**Background**
A rental firm hires out push-rod kits for inspecting drains and house sewers. Its customers are builders and plumbers who drag the kit through grit, drop it and twist the camera by hand. The firm needs a new pan-and-rotate camera head that plugs onto the rods it already owns. The maker is a small precision machine shop with one assembly bench.

**Goals**
- Full HD colour picture, sharp from 15 mm ahead of the glass to the far end of the pipe.
- Look at least 100° to either side of straight ahead, and follow a joint round the pipe any number of times without turning back.
- One turn round the pipe in 10 s or less; side to side in 8 s or less.
- Light a 400 mm pipe without another lamp.
- Give a scale in the picture for measuring cracks.
- Windows, nose protection and seals can be changed singly in the firm's workshop.

**Constraints**
- 300 heads a year, at a works cost of about €2,500. No more than €5,000 in all for moulds and dies.
- Enters a 70 mm pipe and passes an 87° bend in 100 mm pipe. The rod's nut adds 40 mm of stiff length behind the coupling face.
- At most 120 mm long with its thread, and 800 g.
- IP 68: 5 bar of water while moving, 10 bar at rest.
- Withstands 300 N straight back on the nose and 200 N down on the top of the housing. Turning either axis by hand must not break its drive.
- 24 V DC, 7 W.
- Rod interface: M28 x 1 nut on a threaded neck 5 mm long; a plug that enters a 20 mm mouth and seals on the neck's end face; six contacts on a 9.8 mm circle; a half-round key, 3 mm wide, that points inward from 8.3 mm radius.

# The design

**What the pipe and the customer ask**

1. **Length comes from the bend.** In the tightest 100 mm bend the inner wall is a sharp corner and the outer wall has a 100 mm radius. A straight body 60 mm thick can then be 2 x √(100² − 60²) = 160 mm long. The nut takes 40, so 120 mm is left ahead of the coupling face. I choose a 60 mm body, which leaves 5 mm all round in a 70 mm pipe, and 100 mm from nose to coupling face, 105 with the thread.

2. **Water is the largest load on the roll joint.** The turning seal runs on a 48 mm land. At 10 bar outside and 0.5 bar of gas inside, the thrust is 0.95 N/mm² x 1,810 mm² = 1.7 kN. The 300 N on the nose is small beside it.

**A fork and a drum, not a dome**

3. A gimbal under a clear dome needs no moving seals, but every scrape then lies before the lens and the whole dome must be replaced. I put the camera in a steel drum that swivels between the arms of a rolling fork. The lens looks through a 15 x 1.5 mm sapphire window, 1.8 mm behind the steel face. At 10 bar its stress is 1.24 x 1 x (6.05/1.5)² = 20 MPa, against some 400 that sapphire bears.

4. The arms reach 21.8 mm ahead of the swivel axis and the drum 20 mm, so the arms meet an obstacle first. A separate bumper forms the lower arm's nose and comes off with two screws. The upper arm has one too, because wear on its nose would otherwise cost the arm or its cover. The gear room's seal reaches 14 mm ahead of the axis, so this bumper seats at 15.2 mm and is 6.6 mm thick. Its two M2 screws enter the arm beneath the seal's groove. It stands 0.2 mm clear of the cover, so a blow goes straight into the arm.

5. Drum, front plate and base are stainless 316, for grit and sewage. Fork, upper arm, cover and bumpers are anodised 6061-T6. Steel would make them almost three times as heavy.

**Rolling without end**

6. A cable that winds up would need a stop, so a bought six-way capsule slip ring carries supply, data and video. Each way is good for 2 A; the head draws 7/24 = 0.3 A.

7. The roll motor rides in the fork, and its pinion runs inside a ring gear in the base. In line behind the bearing, the 24 mm motor would make the head 129 mm long with its thread and miss both the length limit and the bend.

8. An N20 gearmotor gives 0.1 N m at 42 rpm. Through 15 and 80 teeth that becomes 0.1 x 5.33 x 0.94 = 0.5 N m and 47°/s. I estimate seal and bearing drag at 0.3 N m under 5 bar. The pinion has two ball bearings of its own, so the gearhead carries no tooth force. These 9 mm bearings take the place of the motor's screws, which are 9 mm apart; a small steel plate therefore carries the motor.

9. A customer will wrench the fork. The ring gear is clamped by a wave spring and slips at 0.9 N m, which puts nominally 0.9/5.33/0.94 = 0.18 N m on a gearhead that bears 0.2 for moments. Hall sensors read a magnet in the base, so a slip does not lose the angle.

10. One 3804 double-row bearing carries the fork. With 200 N at the upper bumper's tip, 88 mm ahead of the bearing's middle, and rows that act 16 mm apart, the front row takes 200 x 96/16 = 1.2 kN. With the water's thrust that makes at most 2 x 1.2 + 0.76 x 1.7 = 3.7 kN, against a static rating of 4.9. The 7075 spindle sees 16.6 N m at the bearing shoulder, or 25 MPa in its 20/12.5 mm section.

**Swivelling inside 60 mm**

11. A 35 mm gearmotor on the swivel axis would reach 12.75 + 35 = 48 mm from the centreline, while the pipe's wall is at 35. It lies across the fork behind the drum instead, and three spur gears of 28, 39 and 56 teeth lead forward under the cover.

12. The motor could so give the drum 0.1 x 2 x 0.92 = 0.18 N m. The controller limits speed to 39°/s and travel to 120° each way; a pin stops the drum at 123°. The first gear slips on its hub at 0.07 N m when the drum is struck, because the gearhead is rated at only 0.1. That leaves room for scatter in the clutch's friction and still gives the drum 0.07 x 2 x 0.92 = 0.13 N m, against an estimated 0.05 of seal drag at 5 bar.

13. The upper arm is separate, because the drum has a trunnion at each end. With 200 N at its bumper's tip, 44 mm from the fork's seat, the arm alone sees 8.8 N m, about 37 MPa in a section 43.6 x 5.75 mm. The rear M3 screws take about 280 N each, and the bumper's M2 screws at most 200 x 6.6/2.95/2 = 224 N each.

**Seeing and measuring**

14. The 2.8 mm lens moves 0.8 mm on an M10 x 0.75 thread. An object 12 mm before its front focus needs 2.8²/12 = 0.65 mm. A geared stepper drives the barrel and counts from a pin.

15. Two parallel lasers 30 mm apart give the scale. Six LEDs in the drum follow the view, and twelve in the fork's shoulders light the pipe around it. Lamps take 2 W, the camera 1 W and the two main motors 1 W each, which leaves 2 W for boards, focus, lasers and losses.

**Keeping water out, and repairs possible**

16. The moving joints have PTFE glide rings pressed by O-rings. Each window has its own O-ring, and water presses it onto its seat. The lamps lie dry beneath and are not potted.

17. The lamp windows are milled acrylic. Moulds for their three shapes would not fit the tool budget.

**Making**

- Base, spindle, drum and end disc: turned, then milled. Bearing housing: turned, drilled, and ground on the seal's land. They need no mould or die.
- Fork: turned, then milled. Arm, cover, bumpers, front plate and cradle: milled, with inner corners that a cutter can leave.
- Gears: hobbed, module 0.4 for roll and swivel and 0.3 for focus. The ring gear is broached brass.
- Motor plate: laser cut and drilled.
- Bought: motors, slip ring, bearings, seals, lens, sapphire, camera board, lasers.

**Wires**

- The slip ring's leads plug into the main board, which lies across the spindle.
- Six fine wires pass through the hollow lower trunnion and share the drum's twist over their free length.
- Sockets that could harm each other's leads differ in series or number of ways.

**Assembly and service**

1. Time the focus ring and build the camera unit. Screw it into the drum, set the lens, aim and bond the lasers, and close the drum.
2. Lower the drum into the fork, lay the upper arm over it and screw it down.
3. Fit gears, angle sensor, cover, bumpers and shoulder lamps.
4. Build motor, slip ring and main board on the spindle, and screw it to the fork.
5. Add the housing with its set clutch, then bearing and locknut. Pass the base's tongues through the tail board, turn it 60° and screw it on.
6. Plug in the contacts, charge with dry nitrogen and test under water.

Two screws free each shoulder window, and four free the front plate and the drum's three windows. New pivot seals mean taking off cover, sensor board, gears and upper arm. For the lower one the spindle comes out too, because the drum's wires pass through the seal and must be unplugged at the main board.

**Check against the brief**

- Picture: Full HD sensor fitted. Focus travel met, 0.8 mm against 0.65; sharpness to be tested.
- View: met, 120° each way and endless roll.
- Speed: 360/47 = 7.7 s and 240/39 = 6.2 s; to be tested at 5 bar.
- Light in 400 mm pipe: to be tested.
- Scale: met, 30 mm.
- Single repairs: met for windows and both bumpers; the moving seals can be changed only by opening the head. After a window or seal the head must be charged with dry nitrogen again. The upper bumper meets what lies straight ahead, but covers only 31 of the arm's 43.6 mm; scrapes beside and behind it still cost the arm or its cover. The drum's lamps and lasers are bonded in, so they are a bench job. Whether the firm accepts opening the head for seals, and an arm or cover as a wearing part, is still to be asked.
- Pipe and bend: met, 60 mm across and 140 of 160 mm with the nut.
- Length and mass: met, 105 mm and 680 g.
- Rod interface: M28 x 1 on a 5 mm neck, 20 mm mouth, six contacts on 9.8 mm: met. Boss and keyway are drawn at the key's own 8.3 and 3 mm; their play must still be set.
- IP 68: to be tested. The drum windows are the weak spot, only 1.7 mm thick at the edge of each laser's pocket. Their stress there, with notch and creep, must be worked out before release, and the window thickened if it is too high.
- 300 N on the nose: met. Both arms take it through their bumpers' flat seats. On the upper arm one 2 mm dowel could carry it alone, at 95 MPa, where 316 yields in shear near 120.
- 200 N on the housing: met, by items 10 and 13: 37 MPa in 6061, which yields near 275, and 25 in 7075, near 500. The cover's roof spans a 19.4 mm room and thins from 2.9 mm at its crown to 1.3 at its edges; reckoned at 1.3 throughout, it sees 200 x 19.4/4/(19.4 x 1.3²/6) = 178 MPa, still below 275.
- Turning by hand: to be tested. The roll clutch leaves only a tenth in hand, 0.18 against 0.2 N m; the swivel's slips at 0.07 N m, on a gearhead rated at 0.1. The roll clutch's scatter must be measured first, and its setting lowered if that tenth is not enough.
- Supply: 24 V, 7 W by the sum above; to be tested. At their limits of 180 and 150 mA the motors take 4 W, which leaves nothing for boards and losses; the controller must then dim the lamps.
- Works cost: not costed. Catalogue motors, bearing and slip ring serve it; machining saves the moulds but makes each head dearer, so pieces and bench hours must still be priced against the €2,500, and the hours set against one bench for 300 heads a year. No made piece needs a mould or die.

design.py (build123d, millimetres) builds the pieces and their assembly, and ends with product, the parts list, where each made piece names the folder of its shop programs. Its other words: bodies: what moves as one, the first standing still; joins: how the copies of a body hold; joints: a tree, each at 0 in the pose drawn; flexible: thin and springy; couples: gears, screws, belts and cables; springs: their two ends; cables: drawn only; order: each copy with the way it comes from, and how far; show: about six seconds of the product at work; stands: false if it is held, hung or bolted down; mounted: what a wall, door or bench holds; in_place: wound, tied or threaded where it sits; yearly: how many are made in a year; spec: the ratings, loads, sizes and flows of such a product; drives: what moves each axis; tools: tool points with their payload. Part 1 of 4:

FILE: design.py
"""RSK 60 pan-and-rotate sewer camera head: a fixed base, a fork that rolls without end, and a camera drum that swivels."""

from functools import cache
from math import acos, asin, atan2, cos, degrees, hypot, pi, radians, sin, sqrt, tan

from build123d import *


# The head's own origin is where its two axes cross; x runs back toward the rod, z toward the cover.
# A corner of an outline is (a, b), or (a, b, size): rounded if the size is positive, chamfered if it is negative.
# A turned outline is (place along the axis, radius); a groove is (start, width, radius of its floor).

# ---- Body
BODY_R = 30
LENGTH = 100
ARM_R = 21.8
GAP_Z = 12.75
SPLIT_Z = 18.5
ARM_BACK = 42.6
SEAM = 50.7
FACET_X, FACET_R = -17.5, 14
APEX, SLOPE, RUNOUT_R = 36.8, 41, 20
DRUM_ROOM_R, SHOULDER_TIP_R = 22.3, 2.5
SWIVEL_NOW, SWIVEL_RANGE = 53, 120
TAP_DRILL = {1.6: 1.25, 2: 1.6, 2.5: 2.05, 3: 2.5}
CLEAR = {1.6: 1.8, 2: 2.2, 2.5: 2.7, 3: 3.2}
SUNK_HEAD = {1.6: 3, 2: 4.5, 2.5: 4.7}
FINE = 0.5  # pitch of the fine threads
PINION_GRIP = 0.05  # on the diameter: the focus motor's shaft in acetal
SLEEVE_GRIP, GLUE_PLAY = 0.2, 0.04  # likewise: the loom's sleeve, and what is bonded
LEAD_IN = 0.3

# ---- Base and coupling
BASE_FRONT = SEAM + 0.4
CONE_X, CONE_ANGLE, CONE_BLEND, CONE_END = 54.6, 34, 10, 73.3
COUPLING_X = LENGTH - ARM_R
COLLAR_R, COLLAR_FLATS = 16, 30
NECK_D, NECK_PITCH, NECK_END = 28, 1, COUPLING_X + 5  # M28 x 1 for the rod's coupling nut, which hides it in use
RECESSES, RECESS_D, RECESS_CIRCLE, RECESS_FLOOR = 12, 6.3, 25.3, 55.7
BASE_TURN = 19
NECK_RELIEF = (COUPLING_X, 1.5, NECK_D / 2 - 0.75)

# ---- Connector
# The neck's bore is stepped: the insert's O-ring clears the mouth and the circlip's groove, and seals on a land that nothing breaks. The step takes the water's thrust.
INSERT_R, NECK_BORE_R, INSERT_BOSS_R, SEAL_CONE = 9, 10, 8.3, (0.8, 0.4)
INSERT_X, INSERT_STEP, CIRCLIP_X, INSERT_BACK = 76.1, 79.5, 80.4, 82.7
INSERT_GROOVE, SOLDER_ROOM = (76.8, 1.9, 7.8), (13, 0.6)
CIRCLIP, CIRCLIP_GAP, CIRCLIP_GROOVE = (20.7, 0.5, 17.5), 3, (CIRCLIP_X, 0.6, 10.35)  # one flat turn without lugs; the contacts stand on a boss, 2.5 away from it
COUPLING_SEAL, COUPLING_SEAL_R = (21.5, 1), 11.75  # stretched into the neck's end face: the nut draws the rod's plug down on it, and the contacts stay dry
KEYWAY_AT, KEYWAY_D = (0, -INSERT_BOSS_R), 3  # half round, in the insert's boss: the rod's plug enters one way only
CONTACTS, CONTACT_CIRCLE, CONTACT_D, CONTACT_LENGTH = 6, 4.9, 2, 9
CONTACT_HEAD, CONTACT_SEAT, CONTACT_SEAL = 0.7, (3.3, 1.85), (2, 0.8)  # each contact has its own O-ring, behind its head
CONTACT_SHANK, BARB_LENGTH = INSERT_BACK - INSERT_X - SOLDER_ROOM[1], 0.7
TAIL_D, BARB_R, PIN_SHANK = 1, 1.05, (BARB_LENGTH - CONTACT_SHANK, CONTACT_SHANK - BARB_LENGTH - CONTACT_HEAD, 1.01)  # the barb only holds it in
KEY_AT, KEY_PIN, KEY_DEPTH, KEY_NOTCH_D = (0, 6), (2, 8), 3.5, 2.2  # in a blind hole; it locks insert, tail board and base together before the tails meet their receptacles
# The tail board is a bayonet: the base goes on with its three tongues through the board's notches, and a sixth of a turn brings them under it.
# The contacts' tails then plug into a board that lies on steel, and the insert shuts it in.
WEB_X, WEB_R, NUT_ROOM_R = 74.2, 5.9, 13.2
TONGUES, WEB_TONGUE_R, WEB_OPEN_R, BAYONET_TURN, BAYONET_PLAY = 3, 3, 8.8, 60, 0.25
TAIL_BOARD_X, TAIL_PAD_CIRCLE, RECEPTACLE, RECEPTACLE_X = 75.2, 1.5, (2, 3.4, TAIL_D - 0.15), 72.9  # soldered through the board; their fingers close to 0.85, and grip the tails

# ---- Roll joint
SLEEVE_R, SLEEVE_GAP, SLEEVE_FLOOR, PILOT_R, PILOT_X = 24, 0.2, 46.1, 21, 44.6
SLEEVE_X = SLEEVE_FLOOR + 0.4
# The moving seals are PTFE glide rings, each pressed on by an O-ring of 1.5 that is squeezed by 12%.
GLIDE_WIDTH, GLIDE_SLOT, GLIDE_SQUEEZED = 1.6, 1.7, 1.32
ROLL_GLIDE, GLIDE_LAND = 0.75, 0.6  # its bore is relieved on the wet side, so the water loads only this land
ROLL_SEAL_GROOVE = (48, GLIDE_SLOT, SLEEVE_R + ROLL_GLIDE + GLIDE_SQUEEZED)
FLANGE_X, FLANGE_BACK, FLANGE_R = 51.5, 54.5, 27.8
THRUST_WASHER = (55, 0.5, 48.2)  # 0.3 clear of the fork: the bearing carries the water's thrust, the washer only a knock
STEP_X, FLOOR_X, PLATE_BACK, PLATE_R, CUP_R, SPINDLE_NECK_R = 50.5, 51.3, 56.8, 18.4, 17.6, 11.5
INDEX_RING, INDEX_X = (42.7, 2, 38.5), STEP_X + 0.4
RING_X, RING_WIDTH, RING_R, RING_FLANGE, RING_FLANGE_R = 57.3, 2.6, 17.8, 1.35, 19.35
HOUSING_FLOOR, HOUSING_LIP_R, HOUSING_STEP, GEAR_ROOM_R, SPIGOT_R = 60.4, 14.9, 64, 21, 17.1
# Roll clutch: the clutch ring is a setting nut, M40 x 0.5. It presses the greased ring gear against a wave spring of 870 N/mm, and is set on a torque gauge to slip at 0.9 N m, then locked.
# That takes 160 to 300 N, as the friction falls. With the spring's scatter the gear then stands up to 0.25 off its drawn place, and has 0.5 free on each side.
CLUTCH_RING_D, CLUTCH_RING_WIDTH, CLUTCH_RING_BORE, CLUTCH_RELIEF = 40, 3.5, 37.4, (56.5, 1.2, 20)
CLUTCH_SEAT_END, CLUTCH_NOTCHES, CLUTCH_NOTCH = CLUTCH_RELIEF[0] + CLUTCH_RELIEF[1], 4, (2.5, 1)  # width and depth, for a peg spanner
WAVE_SPRING, WAVES, WAVE_FREE = (38.6, 35.8, 0.7), 6, 2
ROLL_BEARING, BEARING_X = (20, 32, 10), 61.2
BEARING_BACK = BEARING_X + ROLL_BEARING[2]
BEARING_PLAY = 0.12  # behind the outer ring, so that the base always seats on the housing's flange; the head's gas holds the ring forward, and deep water presses it back
NUT_WIDTH, NUT_R, NUT_SLOTS, NUT_SLOT = 2.5, 12.6, 4, 2.5
SPINDLE_END = BEARING_BACK + NUT_WIDTH
BASE_SEAL_GROOVE = (61.2, 2, 19.8)
SLIP_RING_D, SLIP_RING_X, SLIP_RING_LENGTH, SLIP_TAIL_D, SLIP_TAIL = 12.4, 53, 13.5, 5, 5.1
TAIL_ROOM_X, TAIL_ROOM_R = 67.5, 8.3
TAIL_SLEEVE = (6.35, TAIL_BOARD_X - TAIL_ROOM_X, 4.8)  # a soft coupling over the rotor and its leads, bonded to the tail board; it carries only the brushes' drag
SPINDLE_SCREW_CIRCLE, SPINDLE_SCREW_ANGLES = 18, (25, 155, 187, 310)
SPINDLE_SEAT_X, SPINDLE_SEAT_D, SPINDLE_TAPPED = 48, 4.8, 6.2
BOARD_X, BOARD_THICK, BOARD_R, BOARD_TAPPED = 47.6, 1, 17.2, 5.6
BOARD_SCREWS = [(-9, 11.6), (9, 11.6), (10, -8.2)]

# ---- Roll drive
ROLL_MODULE, RING_TEETH, PINION_TEETH, PINION_SHIFT = 0.4, 80, 15, 0.5
ROLL_MOTOR_R, ROLL_MOTOR_ANGLE = ROLL_MODULE * (RING_TEETH - PINION_TEETH) / 2, 235
N20_FACE, N20_GEARHEAD, N20_LENGTH, N20_BOSS, N20_SCREWS = (10, 12), 9, 24, (4, 0.6), [(0, 4.5), (0, -4.5)]  # the N20 gearmotor's sizes
N20_SHAFT_D, N20_FLAT, N20_SHAFT, TAG_LENGTH, TAG_SPREAD = 3, 1, 10, 1.2, 3.5
MOTOR_PLATE, MOTOR_PLATE_SCREWS = (19.4, 6, 1.5), [(0, 7.7), (0, -7.7)]
ROLL_MOTOR_X = FLOOR_X - MOTOR_PLATE[2]
PINION_BEARING, PINION_X, PINION_WAY_D = (5, 9, 2.5), FLOOR_X + 0.1, 7.7  # two of them take the tooth force off the gearhead
PINION_FACE_X, PINION_END = 57.1, 60.1
PINION_SEAT_D, PINION_SHOULDER_X, PINION_WAY_END = PINION_BEARING[1] + 0.02, PINION_X + 2 * PINION_BEARING[2], PINION_END + 0.2

# ---- Room in the fork
ROOM_X, ROOM_TOP, ROOM_CORNER, ROOM_KEEL = 24, 7, 4.2, [(-2.5, -19.7), (0.5, -19.7)]  # the keel is the centres of its two lowest corners
WIDE_ROOM, NARROW_ROOM, ROOM_STEP_X = (14, -4), (12.3, -6), 35.5  # half width and where the sides turn in; narrow in front, to leave the plugs their thread
LOOM_HOLE_D, LOOM_AT, LOOM_ROOM_R, LOOM_FLOOR = 4.2, (-2.5, -21.7), 5.4, -26.5
DESICCANT_AT = (-5.5, 1.5)

# ---- Swivel joint
PIVOT_BEARING = (8, 12, 3.5)
PIVOT_BEARING_Z, PIVOT_LAND_R, PIVOT_SHOULDER_R = 15.85, 5.95, 4.6
PIVOT_FLOOR_Z = PIVOT_BEARING_Z + PIVOT_BEARING[2]
PIVOT_GLIDE, PIVOT_PLAY = 0.5, 0.15
PIVOT_GROOVE = (13.4, GLIDE_SLOT, PIVOT_LAND_R + PIVOT_GLIDE + GLIDE_SQUEEZED)
STOP_R, STOP_ANGLE, STOP_SLOT, STOP_DEPTH, STOP_PIN = 8.9, 123, 2.3, 1.6, (2, 4)  # in the dry gear room
ARM_MODULE, DRUM_TEETH, IDLER_TEETH, DRIVE_TEETH, ARM_BACKLASH = 0.4, 56, 39, 28, 0.02
IDLER_X, DRIVE_REACH, DRIVE_Y = ARM_MODULE * (DRUM_TEETH + IDLER_TEETH) / 2, ARM_MODULE * (IDLER_TEETH + DRIVE_TEETH) / 2, 4.2
DRIVE_AT = (IDLER_X + sqrt(DRIVE_REACH**2 - DRIVE_Y**2), DRIVE_Y)
PAD_Z, GEAR_Z, GEAR_WIDTH = 20.2, 20.35, 2.7
GEAR_TOP = GEAR_Z + GEAR_WIDTH
TRUNNION_D, TRUNNION_FLAT, DRUM_NUT, NUT_RECESS = 7, 3, (10, 1.6), (14, 1.4)  # an M7 x 0.5 nut holds the drum gear, so that arm and drum come apart
DRUM_BORE = (TRUNNION_D + 0.02, TRUNNION_FLAT + 0.02)
IDLER_BORE, IDLER_PIN_D, DRIVE_BORE = 4, 3, 5.05
MOTOR_D, MOTOR_NOSE_D, MOTOR_NOSE, MOTOR_SHAFT_D, MOTOR_FLAT = 10, 5, 1.9, 2, 0.8
SWIVEL_GEARHEAD, SWIVEL_MOTOR_LENGTH, SWIVEL_SHAFT = 18, 35, 7
SWIVEL_MOTOR_Z, WELL_D, WELL_FLOOR = GAP_Z + 1, MOTOR_D + 0.3, -25.5  # it hangs from the arm, across the fork
DRIVE_BEARING, DRIVE_RELIEF = (5, 8, 2), (6.6, 0.5)  # two of them, likewise
DRIVE_SEAT_D, DRIVE_BEARING_Z = DRIVE_BEARING[1] + 0.02, PAD_Z - 2 * DRIVE_BEARING[2]
# Swivel clutch: the nut presses a disc spring from 0.7 down to 0.64, about 73 N, and is set on a torque gauge so that the drive gear slips at 0.07 N m.
CLUTCH_D, CLUTCH_FLANGE, DISC_SPRING, SPRING_HIGH, THIN_NUT = 5, (9, 0.5), (10, 5.2, 0.4), 0.64, (8, 2.7)
DRIVE_Z, DRIVE_WIDTH, CLUTCH_TOP = GEAR_Z + CLUTCH_FLANGE[1], GEAR_WIDTH - CLUTCH_FLANGE[1], GEAR_TOP + SPRING_HIGH + THIN_NUT[1]
HUB_Z, HUB_HOLLOW = DRIVE_BEARING_Z - 0.3, (2.3, CLUTCH_TOP - DRIVE_Z)
ARM_SCREWS = [(x, side * 10.4) for x in (27.7, 36) for side in (1, -1)]
ARM_SEAT_Z, ARM_SEAT_D = 15.6, 5.8
ARM_DOWELS, DOWEL_D, DOWEL_DEPTHS = [(40.5, 19.5), (40.5, -19.5)], 2, (4.3, 3.3)
DOWEL_SLOT = (2.6, DOWEL_D + 0.03)  # the first dowel places the arm; the second only clocks it, in a slot that points at the first
IDLER_DEPTH, POST_TAPPED = 5.5, 5.2
SENSOR_HOLE_AT, SENSOR_HOLE_D, SENSOR_SLEEVE = (31.8, -5.3), 5.1, (5, 16, 4)  # a sleeve is (diameter, length, bore); this one guards the lead past the gears
SENSOR_POSTS, SENSOR_Z, THIN_BOARD = [(11.5, 7.6), (11.5, -7.6)], 23.8, 0.8
CORD, CORD_SLOT, CORD_DEPTH = 1, 1.5, 0.78

# ---- Cover and bumper
COVER_SCREWS = [(1.7 + 15.5 * k, side * 18) for k in range(3) for side in (1, -1)]
COVER_HOLE_D, COVER_SEAT_Z = 5, 20
GEAR_ROOF, SENSOR_ROOF, COVER_TAPPED, BUMPER_TAPPED = 23.8, 27.1, 4.9, 8
BUMPER_X, TONGUE_R, TONGUE_BLEND, BUMPER_EDGE = -5, 12.5, 3.2, 0.5
BUMPER_SCREWS, BUMPER_HOLE_D, BUMPER_SEAT_X = [(16.5, -17.7), (-16.5, -17.7)], 5.8, -7.4
# The upper bumper seats on the arm alone, and stands clear of the cover; its screws pass 1 mm beneath the groove of the gear room's seal.
UPPER_BUMPER_X, UPPER_BUMPER_GAP, UPPER_BUMPER_TAPPED = -15.2, 0.2, 5
UPPER_BUMPER_SCREWS, UPPER_BUMPER_HOLE_D, UPPER_BUMPER_SEAT_X = [(8, 15.7), (-8, 15.7)], 4.4, -17

# ---- Shoulder lamps and plugs, measured down the slope from its apex, and across it
LAMP_EDGE, LAMP_ARC, LAMP_CORNER, LAMP_BACK, EAR_R = 1.5, 18, 4.5, 10.2, 2.85
LAMP_SCREWS = [(12.6, 7.9), (12.6, -7.9)]
LAMP_LEDS = [(7, -7.7), (5.2, -4.2), (4.2, 0), (5.2, 4.2), (7, 7.7), (8, 0)]
# Each window has a spigot with an O-ring round it, squeezed by 22% in a closed bore whatever the screws do. The water presses the spigot on a ledge;
# the lamp lies dry beneath it, open to the head's gas. The screws bear on steel sleeves, and only keep the window from lifting
LAMP_THICK, LAMP_FLANGE, LAMP_BED, CROWN_CORNER = 4.1, 1.7, 0.1, 2
LAMP_DEPTH, LAMP_SLEEVE = LAMP_THICK + LAMP_BED, (3.5, LAMP_FLANGE + LAMP_BED, 2.6)
LAMP_INSET, LAMP_BORE_CORNER, LAMP_LEDGE, LAMP_SEAT, LAMP_FLOOR = 0.35, 3.1, 0.5, 6.6, 8.6
LAMP_GROOVE_Z, LAMP_GROOVE_WIDTH = -1.6, 1.3  # from the window's ears
LAMP_LEAD_AT, LAMP_LEAD_D, LAMP_LEAD_WAY, SHOULDER_TUBE = (7.9, -3), 3.5, 8.7, (3.4, 8, 2.4)  # the tube only keeps the leads from chafing
LAMP_PADS, LAMP_RESISTORS = [(8, LAMP_LEAD_AT[1] + side * 0.7) for side in (1, -1)], [(7.75, -5.3), (7.75, 5.3)]
LAMP_TAPPED, PLUG_WAY = 4.6, 9.6
LED, LED_HIGH, SHOULDER_EDGE = 2.7, 0.7, 0.2
PLUG_AT, PLUG_D, PLUG_HEAD, PLUG_RECESS_D, PLUG_SLOT, PLUG_TURN = (16.6, 0), 9.2, 1.8, 10, (6, 1.5, 1.1), 98
PLUG_THREAD_D, PLUG_LENGTH, PLUG_SEAL_D, PLUG_RELIEF = 5, 7, 7.4, (-1.95, 1.2, 2.1)  # the shank ahead of the relief backs the O-ring
BLEED_Z, BLEED_D, BLEED_BORE = -1.35, 0.8, 1.5  # two turns open, a plug lets gas in or out

# ---- Drum: its own x is the optical axis
DRUM_R, DRUM_SIDE, DRUM_BOTTOM, DRUM_TOP = 20, 18.7, -12.3, 10
DRUM_MID = (DRUM_TOP + DRUM_BOTTOM) / 2
DISC_R, DISC_TOP, FRONT_TOP = 19.6, 12.2, DRUM_TOP - 0.05
FACE_X, NOSE_X, NOSE_Y, WEB_Y, LEG_X, LEG_GAP = 18.3, 16.5, 8.5, 8.3, 13, 14.2
LEG_R = hypot(NOSE_X, NOSE_Y)
NOSE_BEVEL, NOSE_BEVEL_ANGLE = 1.1, 30  # the nose's edges clear the front plate's inner fillets
EYE_D, EYE_CHAMFER_D = 12, 14
FACE_SCREWS = [(y, DRUM_MID + z) for y in (6, -6) for z in (8.5, -8.5)]
WINDOW_X, WINDOW_FLOOR, WINDOW_STEP_Y = 7.1, 9.3, 11.2
GASKET_SLOT, SEAT_X, BOSS_X, LEG_PLAY = 1.15, WINDOW_X - CORD_DEPTH, WINDOW_X - 0.7, 0.02
LASER_Y, LASER_D, LASER_FRONT, COLLAR_BORE = 15, 4.4, 9.8, 3.4
BEAM_D = COLLAR_BORE - GLUE_PLAY  # each collar sits on a spigot of its window and seals nothing
DRUM_LEDS = [(12.1, -4.5), (11.2, 0), (12.1, 4.5)]
SIDE_SCREW_AT, SIDE_SEAT_D, SIDE_SEAT_Y = (-3.2, -8.6), 6, 18.2
SIDE_SEAL = (5, 0.6)
LED_FLOOR, LED_ROOM, LED_LEADS = 4.4, (9.65, 17.25, 6.9), [(14.7, 4.7), (14.7, -4.7)]
LASER_BACK, LASER_MODULE, LASER_ROOM = 0.4, (3.3, 7), (3.7, 7.6)  # the lasers shine through the closed windows
HOLDER_FRONT, HOLDER_D, HOLDER_BELT = 6.2, 4.1, (4, 4.5)  # a holder rocks 2 degrees on its belt: it is aimed, and then bonded
GLASS_D, GLASS_THICK, LENS_ROOM, LENS_NECK_ROOM = 15, 1.5, (11.3, 5.5), 9
GLASS_PLAY = 0.08  # the front plate seats on the nose, and the O-ring holds the glass against it
GLASS_SEAL_R = (GLASS_D + 0.1 - CORD_SLOT) / 2
HOLLOW_FRONT, HOLLOW_Y, HOLLOW_FLOOR, DISC_SPIGOT_Z, DISC_GROOVE_Z = 3.5, 16.2, -10.8, 7.5, 8.1
DISC_SCREWS = [(7.6, 5.2), (7.6, -5.2), (-16.8, 0)]
LOOM_SLEEVE, LEAD_SLEEVE, LED_LEAD_D, MAGNET, MAGNET_TOP = (5, 8, 4), (2.5, 4, 1.5), 2.6, (4, 2), GEAR_TOP + 0.2
LOOM_BORE_D = LOOM_SLEEVE[0] - SLEEVE_GRIP
DISC_TAPPED, FACE_TAPPED, SIDE_TAPPED = 4.2, 5.8, 7.7
EYE_STEPS = [(GLASS_D + 0.1, GLASS_THICK + GLASS_PLAY), (LENS_ROOM[0], NOSE_X - LENS_ROOM[1]), (LENS_NECK_ROOM, NOSE_X - HOLLOW_FRONT + 0.5)]

# ---- Camera and focus
CRADLE_BACK, CRADLE_FRONT, CRADLE_TOP, CRADLE_FOOT = -6.8, 0.3, 7.1, -6.2
CRADLE_END, CRADLE_HEEL = HOLLOW_Y - 0.04, 0.8  # the feet's heels are chamfered to clear the round corners of the drum's room
FOCUS_MODULE, BARREL_TEETH, FOCUS_TEETH = 0.3, 46, 14
FOCUS_Y = FOCUS_MODULE * (BARREL_TEETH + FOCUS_TEETH) / 2
BARREL_D, FOCUS_PITCH, BARREL_BACK, BARREL_GEAR_X, BARREL_FRONT = 10, 0.75, -5.1, 1.7, 2.9
BARREL_RELIEF, GUIDE = (-2.1, 1.2, 4.5), (10.2, 1.75)  # a plain bore ahead of the thread centres the barrel
LENS_THREAD_D, LENS_PITCH, LENS_SHOULDER, LENS_FRONT = 7, 0.35, 9.6, 14
LENS_BACK, LENS_NECK_X = -1.6, 3.7  # the lens meets no shoulder: it is turned in the barrel, up to 0.3 either way, until infinity is sharp, and then locked
LENS_SPRING, LENS_SPRING_FREE, LENS_SPRING_COILS = (10.8, 0.6), 5.3, 2  # outside and wire: 0.3 to 1 N keep the thread on one flank
FOCUS_RANGE = 192  # each way: 0.8 in all, where the 2.8 mm lens needs 0.65 from infinity to 10 mm before the window
# At home a dog meets a pin in the cradle side on, so nothing is screwed tight; a turn earlier it passes over the pin.
# The dog is on a ring of its own, which is timed at assembly: home lies 0.44 behind mid travel, within 0.05, wherever the threads start.
FOCUS_HOME, DOG_R, DOG_WIDTH, DOG_HIGH = 210, 6.5, 2, 0.8
HOME_PIN, HOME_PIN_Y, HOME_PIN_PROUD, HOME_PIN_DEPTH, HOME_PIN_WAY = (1.5, 4), -6.8, 0.7, 3.6, 1.7
FOCUS_MOTOR_D, FOCUS_MOTOR_LENGTH, FOCUS_PINION_X, FOCUS_PINION_WIDTH = 6, 11, 0.6, 2.6
CAMERA_SCREWS, CAMERA_THICK, CAMERA_SPACER = [(-7.5, -4), (5, 5.1)], 1, 2
DRUM_BOARD_X = CRADLE_BACK - CAMERA_THICK - CAMERA_SPACER

# ---- Sockets, each on its own board
# No lead fits a socket that would harm it: on one board, sockets differ in series or in their number of ways, or they have the same pin-out.
RING_SOCKET, LOOM_SOCKET, ROLL_SOCKET, SWIVEL_SOCKET, ANGLE_SOCKET = (-6, 1.5), (-4.2, -6), (7, -0.4), (-10.8, 3.9), (5.6, 3.5)
LAMP_SOCKETS = [(12.6, 3), (-11.3, -3)]
SENSOR_SOCKET = (26.3, SENSOR_HOLE_AT[1])
SOCKET_HIGH, RING_SOCKET_HIGH, MOUTH_HIGH, MOUTH = 2.3, 2.9, 1.1, 1.5
DRUM_SOCKET, FOCUS_SOCKET, SIDE_SOCKETS, CAMERA_PINS = (0, -8), (3.4, -5.8), [(1.1, 1.4), (-6.2, 2.6)], [(-4.1 + 2.1 * (k % 2), -2.7 - 2.1 * (k // 2)) for k in range(4)]


# ---- Turned outlines
CREASE_R = sqrt(BODY_R**2 - FACET_X**2)
CONE_END_R = BODY_R - (CONE_END - CONE_X) * tan(radians(CONE_ANGLE))
NOSE_BLEND_X = -BODY_R * tan(acos(CREASE_R / BODY_R) / 2)
FACET_TIP = (-ARM_R - 0.2, FACET_R - 0.2 * (CREASE_R - FACET_R) / (ARM_R + FACET_X))
BODY_OUTSIDE = [FACET_TIP, (FACET_X, CREASE_R), (NOSE_BLEND_X, BODY_R, BODY_R), (SEAM, BODY_R, -0.2)]
FORK_INSIDE = [(PILOT_X, 0), (PILOT_X, PILOT_R), (SLEEVE_FLOOR, PILOT_R, -0.2), (SLEEVE_FLOOR, SLEEVE_R + SLEEVE_GAP), (SEAM, SLEEVE_R + SLEEVE_GAP, -0.3)]
BASE_OUTSIDE = [(BASE_FRONT, BODY_R, -0.2), (CONE_X, BODY_R, CONE_BLEND), (CONE_END, CONE_END_R), (CONE_END, COLLAR_R), (COUPLING_X, COLLAR_R, -0.3),
                (COUPLING_X, NECK_D / 2), (NECK_END, NECK_D / 2, -0.7)]
BASE_INSIDE = [(BASE_FRONT, FLANGE_R + 0.1, -0.3), (FLANGE_BACK, FLANGE_R + 0.1), (FLANGE_BACK, GEAR_ROOM_R + 0.05, -0.7), (HOUSING_STEP + 0.1, GEAR_ROOM_R + 0.05),
               (HOUSING_STEP + 0.1, SPIGOT_R, -0.5), (BEARING_BACK + BEARING_PLAY, SPIGOT_R), (BEARING_BACK + BEARING_PLAY, NUT_ROOM_R), (WEB_X, NUT_ROOM_R), (WEB_X, WEB_R),
               (TAIL_BOARD_X, WEB_R), (TAIL_BOARD_X, INSERT_R), (INSERT_STEP - SEAL_CONE[0], INSERT_R), (INSERT_STEP, INSERT_R + SEAL_CONE[1]), (INSERT_STEP, NECK_BORE_R),
               (NECK_END, NECK_BORE_R, -0.3)]
HOUSING_OUTSIDE = [(SLEEVE_X, SLEEVE_R - 0.4), (SLEEVE_X + 1.1, SLEEVE_R), (FLANGE_X, SLEEVE_R), (FLANGE_X, FLANGE_R, -0.2), (FLANGE_BACK, FLANGE_R, -0.4), (FLANGE_BACK, GEAR_ROOM_R),
                   (HOUSING_STEP, GEAR_ROOM_R, -0.3), (HOUSING_STEP, SPIGOT_R - 0.02), (BEARING_BACK - 0.1, SPIGOT_R - 0.02, -0.3)]
HOUSING_INSIDE = [(SLEEVE_X, PILOT_R + 0.4, -0.3), (INDEX_X + INDEX_RING[1], PILOT_R + 0.4), (INDEX_X + INDEX_RING[1], CLUTCH_RING_D / 2, -0.2), (CLUTCH_SEAT_END, CLUTCH_RING_D / 2),
                  (CLUTCH_SEAT_END, RING_FLANGE_R + 0.03, -0.1), (HOUSING_FLOOR, RING_FLANGE_R + 0.03), (HOUSING_FLOOR, HOUSING_LIP_R), (BEARING_X, HOUSING_LIP_R),
                  (BEARING_X, ROLL_BEARING[1] / 2), (BEARING_BACK - 0.1, ROLL_BEARING[1] / 2, -0.3)]
SPINDLE_OUTSIDE = [(PILOT_X, PILOT_R - 0.02, -0.2), (STEP_X, PILOT_R - 0.02, -0.2), (STEP_X, PLATE_R), (PLATE_BACK, PLATE_R, -0.3), (PLATE_BACK, SPINDLE_NECK_R), (BEARING_X, SPINDLE_NECK_R),
                   (BEARING_X, ROLL_BEARING[0] / 2), (SPINDLE_END, ROLL_BEARING[0] / 2, -0.4)]
SPINDLE_INSIDE = [(PILOT_X, 4), (SLIP_RING_X, 4), (SLIP_RING_X, SLIP_RING_D / 2 + 0.05), (TAIL_ROOM_X, SLIP_RING_D / 2 + 0.05, -0.3), (TAIL_ROOM_X, TAIL_ROOM_R),
                  (SPINDLE_END, TAIL_ROOM_R, -0.3)]
RING_OUTSIDE = [(0, RING_FLANGE_R, -0.1), (RING_FLANGE, RING_FLANGE_R), (RING_FLANGE, RING_R), (RING_WIDTH, RING_R, -0.2)]
CLUTCH_RING = [(0, CLUTCH_RING_D / 2, -0.35), (CLUTCH_RING_WIDTH, CLUTCH_RING_D / 2, -0.35)], [(0, CLUTCH_RING_BORE / 2), (CLUTCH_RING_WIDTH, CLUTCH_RING_BORE / 2)]
PINION_OUTSIDE = [(PINION_X, PINION_BEARING[0] / 2 - 0.01, -0.3), (PINION_SHOULDER_X, PINION_BEARING[0] / 2 - 0.01), (PINION_SHOULDER_X, 2.75), (PINION_FACE_X, 2.75)]
NUT_OUTSIDE = [(0, SPINDLE_NECK_R), (0.3, SPINDLE_NECK_R), (0.3, NUT_R), (NUT_WIDTH, NUT_R)]
INSERT_OUTSIDE = [(INSERT_X, INSERT_R - 0.05, -0.3), (INSERT_STEP, INSERT_R - 0.05), (INSERT_STEP, NECK_BORE_R - 0.07, -0.1), (CIRCLIP_X, NECK_BORE_R - 0.07),
                  (CIRCLIP_X, INSERT_BOSS_R), (INSERT_BACK, INSERT_BOSS_R, -0.3)]
CONTACT_OUTSIDE = [(-CONTACT_LENGTH, TAIL_D / 2, -0.25), (-CONTACT_SHANK, TAIL_D / 2), (-CONTACT_SHANK, BARB_R - 0.1), (PIN_SHANK[0] - 0.1, BARB_R),
                   (-CONTACT_HEAD, BARB_R), (-CONTACT_HEAD, CONTACT_SEAT[0] / 2 - 0.02), (0, CONTACT_SEAT[0] / 2 - 0.02, -0.1)]
HUB_OUTSIDE = [(HUB_Z, DRIVE_BEARING[0] / 2, -0.3), (PAD_Z, DRIVE_BEARING[0] / 2), (PAD_Z, 2.9), (GEAR_Z, 3.3), (GEAR_Z, CLUTCH_FLANGE[0] / 2), (DRIVE_Z, CLUTCH_FLANGE[0] / 2),
               (DRIVE_Z, CLUTCH_D / 2), (CLUTCH_TOP, CLUTCH_D / 2, -0.3)]
IDLER_PIN_OUTSIDE = [(PAD_Z - 4.5, (IDLER_PIN_D - GLUE_PLAY) / 2, -0.3), (PAD_Z, (IDLER_PIN_D - GLUE_PLAY) / 2), (PAD_Z, IDLER_BORE / 2 - 0.015, -0.1), (GEAR_TOP + 0.1, IDLER_BORE / 2 - 0.015),
                     (GEAR_TOP + 0.1, 3), (GEAR_TOP + 0.7, 3, -0.15)]
PLUG_OUTSIDE = [(-PLUG_LENGTH, PLUG_THREAD_D / 2, -0.4), (0, PLUG_THREAD_D / 2), (0, PLUG_D / 2, -0.15), (PLUG_HEAD, PLUG_D / 2, -0.3)]
DRUM_OUTSIDE = [(-PIVOT_FLOOR_Z, PIVOT_BEARING[0] / 2 + 0.003, -0.4), (-PIVOT_BEARING_Z, PIVOT_BEARING[0] / 2 + 0.003), (-PIVOT_BEARING_Z, PIVOT_SHOULDER_R), (0.2 - PIVOT_BEARING_Z, PIVOT_SHOULDER_R),
                (0.2 - PIVOT_BEARING_Z, PIVOT_LAND_R, -0.3), (DRUM_BOTTOM, PIVOT_LAND_R), (DRUM_BOTTOM, DRUM_R, -0.15), (DRUM_TOP, DRUM_R, -0.15)]
DISC_OUTSIDE = [(DISC_SPIGOT_Z, DISC_R), (DISC_TOP, DISC_R, -0.3), (DISC_TOP, PIVOT_LAND_R), (PIVOT_BEARING_Z - 0.4, PIVOT_LAND_R, -0.2), (PIVOT_BEARING_Z - 0.4, PIVOT_SHOULDER_R),
                (PIVOT_BEARING_Z - PIVOT_PLAY, PIVOT_SHOULDER_R), (PIVOT_BEARING_Z - PIVOT_PLAY, PIVOT_BEARING[0] / 2), (PIVOT_FLOOR_Z + 0.2, PIVOT_BEARING[0] / 2),
                (GEAR_Z, PIVOT_BEARING[0] / 2 - 0.1), (GEAR_Z, TRUNNION_D / 2), (MAGNET_TOP, TRUNNION_D / 2, -0.3)]
HOLDER_OUTSIDE = [(LASER_BACK, HOLDER_D / 2, -0.1), (HOLDER_BELT[0] - 0.3, HOLDER_D / 2), (HOLDER_BELT[0], LASER_D / 2 - 0.02), (HOLDER_BELT[1], LASER_D / 2 - 0.02),
                  (HOLDER_BELT[1] + 0.3, HOLDER_D / 2), (HOLDER_FRONT, HOLDER_D / 2, -0.1)]
HOLDER_INSIDE = [(LASER_BACK, LASER_MODULE[0] / 2 + 0.025), (HOLDER_FRONT, LASER_MODULE[0] / 2 + 0.025)]
LASER_COLLAR = [(WINDOW_FLOOR, LASER_D / 2), (LASER_FRONT, LASER_D / 2, -0.1)], [(WINDOW_FLOOR, COLLAR_BORE / 2), (LASER_FRONT, COLLAR_BORE / 2)]


# ---- Sketches that several pieces share
def outline(*corners):
    """A closed sketch through its corners."""
    area = sum(a[0] * b[1] - a[1] * b[0] for a, b in zip(corners, corners[1:] + corners[:1]))
    with BuildSketch() as sketch:
        Polygon(*[c[:2] for c in corners][:: 1 if area > 0 else -1], align=None)
        for a, b, size in (c for c in corners if len(c) == 3):
            corner = sketch.vertices().sort_by_distance((a, b, 0))[0]
            fillet(corner, size) if size > 0 else chamfer(corner, -size)
    return sketch.sketch


def rectangle(a, b):
    return outline(a, (b[0], a[1]), b, (a[0], b[1]))


def mirrored(*corners):
    """The same, for an outline that is symmetric about its first axis."""
    return outline(*corners, *[(c[0], -c[1], *c[2:]) for c in corners[::-1] if c[1]])


def section(outside, inside=None, axis=Axis.X):
    """The half section of a turned piece, laid on its axis."""
    inside = inside or [(outside[0][0], 0), (outside[-1][0], 0)]
    corners = [*outside, *inside[::-1]]
    if inside[0][0] != outside[0][0]:
        corners.append((outside[0][0], 0))
    return (Plane.XY if axis == Axis.X else Plane.ZX) * outline(*corners)


def groove(sizes, mouth_r, axis=Axis.X):
    start, width, floor_r = sizes
    return section([(start, mouth_r), (start + width, mouth_r)], [(start, floor_r), (start + width, floor_r)], axis)


def grown(sketch, by):
    return Sketch([Face(sketch.face().outer_wire().offset_2d(by))])


def softened(sketch, r):
    """A pocket as a cutter of that radius leaves it."""
    return grown(grown(sketch, -r), r)


def slot(a, b, width):
    """A slot between two centres."""
    with BuildSketch() as sketch:
        with Locations(((a[0] + b[0]) / 2, (a[1] + b[1]) / 2)):
            SlotCenterPoint((0, 0), ((b[0] - a[0]) / 2, (b[1] - a[1]) / 2), width)
    return sketch.sketch


def disc(r):
    with BuildSketch() as sketch:
        Circle(r)
    return sketch.sketch


def hexagon(flats):
    with BuildSketch() as sketch:
        RegularPolygon(flats / 2, 6, major_radius=False)
    return sketch.sketch


def polar(radius, angle):
    return radius * cos(radians(angle)), radius * sin(radians(angle))


def around(count, radius, first=0):
    return [polar(radius, first + 360 * k / count) for k in range(count)]


def flatted(d, flat):
    """A round hole or shaft with one flat, which lies toward +x."""
    with BuildSketch() as sketch:
        Circle(d / 2)
        with Locations((flat + d / 2, 0)):
            Rectangle(d, d, mode=Mode.SUBTRACT)
    return sketch.sketch


def motor_bore(play=GLUE_PLAY, d=MOTOR_SHAFT_D, flat=MOTOR_FLAT):
    return flatted(d + play, flat + play / 2)


def teeth(module, count, shift=0.0, backlash=0.05, tip=1.0, root=1.25):
    """Involute teeth of 20 degrees, the first on +x."""
    pitch_r, pressure = module * count / 2, radians(20)
    base_r, tip_r, root_r = pitch_r * cos(pressure), pitch_r + module * (tip + shift), pitch_r - module * (root - shift)
    foot_r = max(base_r, root_r)

    def spot(r, k, side):
        roll = acos(min(base_r / r, 1))
        half = (module * (pi / 2 + 2 * shift * tan(pressure)) - backlash) / (2 * pitch_r) + tan(pressure) - pressure - tan(roll) + roll
        return r * cos(2 * pi * k / count + side * half), r * sin(2 * pi * k / count + side * half)

    with BuildSketch() as sketch:
        with BuildLine():
            for k in range(count):
                for side in (-1, 1):
                    ThreePointArc(spot(foot_r, k, side), spot((foot_r + tip_r) / 2, k, side), spot(tip_r, k, side))
                    if foot_r > root_r:
                        Line(spot(root_r, k, side), spot(foot_r, k, side))
                RadiusArc(spot(tip_r, k, -1), spot(tip_r, k, 1), -tip_r)
                RadiusArc(spot(root_r, k, 1), spot(root_r, k + 1, -1), -root_r)
        make_face()
    return sketch.sketch


def tip_radius(module, count, shift=0.0):
    return module * (count / 2 + 1 + shift)


def holes(plane, places, d, depth, point=False):
    """Holes that go in against the plane's normal; a drilled blind one ends in the drill's point."""
    r = d / 2
    with BuildPart() as one:
        revolve(section([(-depth - 0.36 * r * point, 0), (-depth, r), (0, r)] if point else [(-depth, r), (0, r)], [(0, 0)] if point else None, Axis.Z), Axis.Z)
    return [plane * Pos(*place) * one.part for place in places]


def countersinks(plane, places, d):
    with BuildPart() as one:
        Cone(CLEAR[d] / 2, SUNK_HEAD[d] / 2 + 0.05, (SUNK_HEAD[d] - CLEAR[d]) / 2 + 0.05, align=(Align.CENTER, Align.CENTER, Align.MAX))
    return [plane * Pos(*place) * one.part for place in places]


def lead_ins(plane, places, d):
    with BuildPart() as one:
        Cone(d / 2, d / 2 + LEAD_IN, LEAD_IN, align=(Align.CENTER, Align.CENTER, Align.MAX))
    return [plane * Pos(*place) * one.part for place in places]


def rim(piece, plane, sketch):
    """The edges that a pocket of that outline leaves on a face."""
    mouth = plane * sketch.face().outer_wire()
    return piece.edges().filter_by(lambda edge: abs(plane.to_local_coords(edge @ 0.5).Z) < 0.001 and mouth.distance_to(edge @ 0.5) < 0.001)


def level(z):
    return Plane.XY.offset(z)


def under(z):
    """A face that looks down; y is mirrored on it."""
    return Plane((0, 0, z), (1, 0, 0), (0, 0, -1))


def across(x):
    return Plane.YZ.offset(x)


def ahead(x):
    """A face that looks along -x; y is mirrored on it."""
    return Plane((x, 0, 0), (0, -1, 0), (-1, 0, 0))


def from_ahead(places):
    return [(-y, z) for y, z in places]


def slope_x(y):
    return APEX - (BODY_R - y) / tan(radians(SLOPE))


SHOULDER = Plane((APEX, -BODY_R, 0), (-cos(radians(SLOPE)), sin(radians(SLOPE)), 0), (-sin(radians(SLOPE)), -cos(radians(SLOPE)), 0))
SHOULDERS = [SHOULDER, Plane(Rot(180, 0, 0) * SHOULDER.location)]
BEYOND = BODY_R + 2
ROLL_MOTOR_AT = polar(ROLL_MOTOR_R, ROLL_MOTOR_ANGLE)
MOTOR_FRAME = Pos(*ROLL_MOTOR_AT) * Rot(0, 0, ROLL_MOTOR_ANGLE)  # seen along the head; its x points outward
SPINDLE_SCREWS = [polar(SPINDLE_SCREW_CIRCLE, angle) for angle in SPINDLE_SCREW_ANGLES]
PLATE_SCREW_PLACES = [tuple((MOTOR_FRAME * Pos(*at)).position)[:2] for at in MOTOR_PLATE_SCREWS]


@cache
def arm_plan():
    """Both arms from above: a round nose, flat sides, and the run-out into the shoulders."""
    with BuildSketch() as sketch:
        add(mirrored((0, ARM_R), (slope_x(ARM_R), ARM_R, RUNOUT_R), (slope_x(BEYOND), BEYOND), (SEAM + 1, BEYOND)))
        Circle(ARM_R)
    return sketch.sketch


@cache
def shoulder_plan():
    """The body between the arms: two slopes, and the room in which the drum turns."""
    with BuildSketch() as sketch:
        add(mirrored((slope_x(5), 5), (slope_x(BEYOND), BEYOND), (SEAM + 1, BEYOND)))
        Circle(DRUM_ROOM_R, mode=Mode.SUBTRACT)
        fillet(sketch.vertices().group_by(Axis.X)[0], SHOULDER_TIP_R)
    return sketch.sketch


@cache
def bumper_plan(play=0.0):
    """All that lies ahead of the lower arm's seat and its round tongue."""
    with BuildSketch() as sketch:
        add(mirrored((-BEYOND, BEYOND), (BUMPER_X, BEYOND)))
        Circle(TONGUE_R + play, mode=Mode.SUBTRACT)
        fillet([v for v in sketch.vertices() if abs(v.Y) < TONGUE_R + 1 and abs(v.X - BUMPER_X) < 0.01], TONGUE_BLEND + play)
    return sketch.sketch


@cache
def fork_room(half, knee):
    """With a bay for the roll motor: round for its can, and in the wide part square for its gearhead."""
    side, top = half - ROOM_CORNER, ROOM_TOP - ROOM_CORNER
    with BuildSketch() as sketch:
        add(grown(outline((side, top), (-side, top), (-side, knee), *ROOM_KEEL, (side, knee)), ROOM_CORNER))
        with Locations(MOTOR_FRAME):
            if (half, knee) == WIDE_ROOM:
                RectangleRounded(N20_FACE[0] + 3.2, N20_FACE[1] + 3.2, ROOM_CORNER)
            else:
                Circle(N20_FACE[1] / 2 + 0.5)
    return sketch.sketch


def seat_seal_line():
    return mirrored((24.7, 14.5, 4), (40.4, 14.5, 4))


def pad_plan():
    """The raised floor of the gear room, which also centres the cover."""
    return mirrored((-12, 14, 11.5), (39.7, 14, 3.7))


def gear_room():
    return grown(pad_plan(), 0.1)


def sensor_room():
    return mirrored((-7, 9.7, 6), (38.8, 9.7, 3.2))


def cover_seal_line():
    return grown(pad_plan(), 0.45 + CORD_SLOT / 2)


def cord_groove(line):
    return grown(line, CORD_SLOT / 2) - grown(line, -CORD_SLOT / 2)


def dowel_slot():
    with BuildSketch() as sketch:
        with Locations(ARM_DOWELS[1]):
            SlotOverall(*DOWEL_SLOT, rotation=90)
    return sketch.sketch


def stop_slot():
    reach = STOP_ANGLE - degrees((STOP_SLOT - STOP_PIN[0]) / 2 / STOP_R)
    with BuildSketch() as sketch:
        SlotArc(Edge.make_circle(STOP_R, start_angle=180 - reach, end_angle=180 + reach), STOP_SLOT)
    return sketch.sketch


@cache
def lamp_plan():
    """The shoulder window with its two ears, which pass round the plug."""
    (s, t), plug = LAMP_SCREWS[0], PLUG_AT[0]
    side, apart = t + EAR_R, hypot(plug - s, t)
    centre = LAMP_EDGE + LAMP_ARC
    corner = Vector(centre - sqrt((LAMP_ARC - LAMP_CORNER) ** 2 - (side - LAMP_CORNER) ** 2), side - LAMP_CORNER)
    blend = Vector(centre, 0) + (corner - Vector(centre, 0)).normalized() * LAMP_ARC
    waist = Vector(s, t) + Vector(plug - s, -t) * (EAR_R / apart)
    with BuildSketch() as sketch:
        with BuildLine():
            ThreePointArc((blend.X, -blend.Y), (LAMP_EDGE, 0), blend)
            ThreePointArc(waist, (plug - apart + EAR_R, 0), (waist.X, -waist.Y))
            for k in (1, -1):
                RadiusArc((blend.X, k * blend.Y), (corner.X, k * side), k * LAMP_CORNER)
                Line((corner.X, k * side), (s, k * side))
                ThreePointArc((s, k * side), (s + EAR_R, k * t), (waist.X, k * waist.Y))
        make_face()
    face = sketch.sketch.face()
    return Sketch([face if face.normal_at().Z > 0 else -face])


def lamp_lens(inset, corner_r):
    """The window's outline without its ears."""
    return softened(grown(lamp_plan(), -inset) & mirrored((0, 15), (LAMP_BACK, 15)), corner_r)


@cache
def lamp_bore(inset=0.0):
    """The bore in which the window's O-ring seals, or what lies so far inside it."""
    return lamp_lens(LAMP_INSET, LAMP_BORE_CORNER) if not inset else grown(lamp_bore(), -inset)


def drum_hollow():
    return mirrored((HOLLOW_FRONT, HOLLOW_Y, 3.2), (-7.5, HOLLOW_Y, 3.2), (-14.5, 8, 3.2))


def led_room(side=1):
    near, far, high = LED_ROOM
    return mirrored((side * near, high, 1.6), (side * far, high, 1.6))


def gasket_bed(side):
    """Closed all round; the window lands on the metal outside it, which fixes the O-ring's squeeze."""
    return grown(led_room(side), GASKET_SLOT)


# ---- Base
@cache
def web_opening():
    """What the three tongues leave open; the first carries the key pin's notch."""
    with BuildSketch() as sketch:
        Circle(WEB_OPEN_R)
        with PolarLocations(INSERT_R, TONGUES, 90):
            Circle(WEB_TONGUE_R, mode=Mode.SUBTRACT)
    return softened(sketch.sketch, 1.6)

def make_base():
    with BuildPart() as base:
        revolve(section(BASE_OUTSIDE, BASE_INSIDE), Axis.X)
        revolve(groove(NECK_RELIEF, NECK_D / 2 + 1), Axis.X, mode=Mode.SUBTRACT)
        revolve(groove(CIRCLIP_GROOVE, INSERT_R), Axis.X, mode=Mode.SUBTRACT)
        extrude(across(NECK_END) * cord_groove(disc(COUPLING_SEAL_R)), CORD_DEPTH, dir=(-1, 0, 0), mode=Mode.SUBTRACT)
        with BuildSketch(across(CONE_END)):
            with Locations((0, COLLAR_FLATS / 2 + 2), (0, -COLLAR_FLATS / 2 - 2)):
                Rectangle(20, 4)
        extrude(amount=COUPLING_X - CONE_END, mode=Mode.SUBTRACT)
        add(holes(across(CONE_END), RECESS_PLACES, RECESS_D, CONE_END - RECESS_FLOOR), mode=Mode.SUBTRACT)
        add(holes(across(RECESS_FLOOR), RECESS_PLACES, CLEAR[2.5], 2), mode=Mode.SUBTRACT)
        extrude(across(WEB_X) * web_opening(), TAIL_BOARD_X - WEB_X, dir=(1, 0, 0), mode=Mode.SUBTRACT)
        add(holes(across(TAIL_BOARD_X), [KEY_AT], KEY_NOTCH_D, TAIL_BOARD_X - WEB_X), mode=Mode.SUBTRACT)
    return base.part


RECESS_PLACES = around(RECESSES, RECESS_CIRCLE, 180 / RECESSES)
CONTACT_PLACES, TAIL_PADS = around(CONTACTS, CONTACT_CIRCLE), around(CONTACTS, TAIL_PAD_CIRCLE)


def make_bearing_housing():
    with BuildPart() as housing:
        revolve(section(HOUSING_OUTSIDE, HOUSING_INSIDE), Axis.X)
        revolve(groove(BASE_SEAL_GROOVE, GEAR_ROOM_R + 1), Axis.X, mode=Mode.SUBTRACT)
        add(holes(across(FLANGE_BACK), RECESS_PLACES, 2.5, FLANGE_BACK - FLANGE_X), mode=Mode.SUBTRACT)
    return housing.part


def ring_gaps():
    return teeth(ROLL_MODULE, RING_TEETH, PINION_SHIFT, backlash=-0.05, tip=1.25, root=1)


def make_ring_gear():
    with BuildPart() as ring:
        revolve(section(RING_OUTSIDE, axis=Axis.Z), Axis.Z)
        extrude(ring_gaps(), RING_WIDTH, dir=(0, 0, 1), mode=Mode.SUBTRACT)
    return ring.part


def make_clutch_ring():
    with BuildPart() as ring:
        revolve(section(*CLUTCH_RING, Axis.Z), Axis.Z)
        with BuildSketch():
            with PolarLocations(CLUTCH_RING_BORE / 2, CLUTCH_NOTCHES):
                Rectangle(CLUTCH_RING_D - CLUTCH_RING_BORE + 1, CLUTCH_NOTCH[0])
        extrude(amount=CLUTCH_NOTCH[1], mode=Mode.SUBTRACT)
    return ring.part


def make_locknut():
    with BuildPart() as nut:
        revolve(section(NUT_OUTSIDE, axis=Axis.Z), Axis.Z)
        add(holes(level(NUT_WIDTH), [(0, 0)], ROLL_BEARING[0], NUT_WIDTH), mode=Mode.SUBTRACT)
        add(holes(level(NUT_WIDTH), around(NUT_SLOTS, NUT_R), NUT_SLOT, NUT_WIDTH), mode=Mode.SUBTRACT)
    return nut.part


def make_contact_insert():
    with BuildPart() as insert:
        revolve(section(INSERT_OUTSIDE), Axis.X)
        revolve(groove(INSERT_GROOVE, INSERT_R + 1), Axis.X, mode=Mode.SUBTRACT)
        add(holes(across(INSERT_BACK), CONTACT_PLACES, CONTACT_D, INSERT_BACK - INSERT_X), mode=Mode.SUBTRACT)
        add(holes(across(INSERT_BACK), CONTACT_PLACES, *CONTACT_SEAT) + lead_ins(across(INSERT_BACK), CONTACT_PLACES, CONTACT_SEAT[0]), mode=Mode.SUBTRACT)
        add(holes(across(INSERT_BACK), [KEYWAY_AT], KEYWAY_D, INSERT_BACK - CIRCLIP_X), mode=Mode.SUBTRACT)
        add(holes(ahead(INSERT_X), [(0, 0)], *SOLDER_ROOM), mode=Mode.SUBTRACT)
        add(holes(ahead(INSERT_X), [KEY_AT], KEY_PIN[0] - 0.05, KEY_DEPTH), mode=Mode.SUBTRACT)
    return insert.part


def make_contact():
    with BuildPart() as contact:
        revolve(section(CONTACT_OUTSIDE, axis=Axis.Z), Axis.Z)
        revolve(groove(PIN_SHANK, CONTACT_D, Axis.Z), Axis.Z, mode=Mode.SUBTRACT)
    return contact.part


def tail_board_blank():
    with BuildPart() as board:
        with BuildSketch():
            add(Rot(0, 0, BAYONET_TURN) * grown(web_opening(), -BAYONET_PLAY))
            with Locations(KEY_AT):
                Circle(KEY_NOTCH_D / 2, mode=Mode.SUBTRACT)
        extrude(amount=THIN_BOARD)
    return board.part


def make_tail_board():
    with BuildPart() as board:
        add(tail_board_blank())
        add(holes(level(THIN_BOARD), CONTACT_PLACES, RECEPTACLE[0] + 0.05, THIN_BOARD), mode=Mode.SUBTRACT)
    return board.part


# ---- Fork
@cache
def spindle_cup(posts=False):
    """The room for the main board: lugs stand in it for the four screws, and it opens to one side for the roll motor. Its deeper part leaves posts for the board."""
    with BuildSketch() as sketch:
        Circle(CUP_R)
        with Locations(*SPINDLE_SCREWS):
            Circle(3.2, mode=Mode.SUBTRACT)
        for y, z in BOARD_SCREWS * posts:
            with Locations(Pos(y, z) * Rot(0, 0, degrees(atan2(z, y))) * Pos(3, 0)):
                SlotCenterToCenter(6, 4, mode=Mode.SUBTRACT)
        with Locations(MOTOR_FRAME * Pos(5, 0)):
            Rectangle(20, MOTOR_PLATE[0] + 0.6)
    return softened(sketch.sketch, 1.6)


def make_spindle():
    floor, pinion = ahead(FLOOR_X), from_ahead([ROLL_MOTOR_AT])
    with BuildPart() as spindle:
        revolve(section(SPINDLE_OUTSIDE, SPINDLE_INSIDE), Axis.X)
        extrude(across(PILOT_X) * spindle_cup(), BOARD_X + BOARD_THICK - PILOT_X, dir=(1, 0, 0), mode=Mode.SUBTRACT)
        extrude(across(PILOT_X) * spindle_cup(True), FLOOR_X - PILOT_X, dir=(1, 0, 0), mode=Mode.SUBTRACT)
        add(holes(across(PLATE_BACK), SPINDLE_SCREWS, CLEAR[2.5], PLATE_BACK - PILOT_X), mode=Mode.SUBTRACT)
        add(holes(across(PLATE_BACK), SPINDLE_SCREWS, SPINDLE_SEAT_D, PLATE_BACK - SPINDLE_SEAT_X), mode=Mode.SUBTRACT)
        add(holes(floor, pinion, PINION_WAY_D, PINION_WAY_END - FLOOR_X), mode=Mode.SUBTRACT)
        add(holes(floor, pinion, PINION_SEAT_D, PINION_SHOULDER_X - FLOOR_X) + lead_ins(floor, pinion, PINION_SEAT_D), mode=Mode.SUBTRACT)
        add(holes(across(PLATE_BACK), PLATE_SCREW_PLACES, CLEAR[2], PLATE_BACK - FLOOR_X) + countersinks(across(PLATE_BACK), PLATE_SCREW_PLACES, 2), mode=Mode.SUBTRACT)
        add(holes(ahead(BOARD_X + BOARD_THICK), from_ahead(BOARD_SCREWS), 2, BOARD_TAPPED, True), mode=Mode.SUBTRACT)
    return spindle.part


def pinion_bore():
    return motor_bore(GLUE_PLAY, N20_SHAFT_D, N20_FLAT)


def make_roll_pinion():
    with BuildPart() as pinion:
        revolve(section(PINION_OUTSIDE, axis=Axis.Z), Axis.Z)
        extrude(level(PINION_FACE_X) * teeth(ROLL_MODULE, PINION_TEETH, PINION_SHIFT), PINION_END - PINION_FACE_X, dir=(0, 0, 1))
        extrude(pinion_bore(), PINION_END, mode=Mode.SUBTRACT)
    return pinion.part


def motor_plate_blank():
    length, width, thick = MOTOR_PLATE
    with BuildPart() as blank:
        with BuildSketch():
            SlotOverall(length, width, rotation=90)
        extrude(amount=thick)
    return blank.part


def make_motor_plate():
    thick = MOTOR_PLATE[2]
    with BuildPart() as plate:
        add(motor_plate_blank())
        add(holes(level(thick), [(0, 0)], N20_BOSS[0] + 0.1, thick), mode=Mode.SUBTRACT)
        add(holes(level(thick), N20_SCREWS, CLEAR[1.6], thick) + countersinks(level(thick), N20_SCREWS, 1.6), mode=Mode.SUBTRACT)
        add(holes(level(thick), MOTOR_PLATE_SCREWS, 2, thick), mode=Mode.SUBTRACT)
    return plate.part
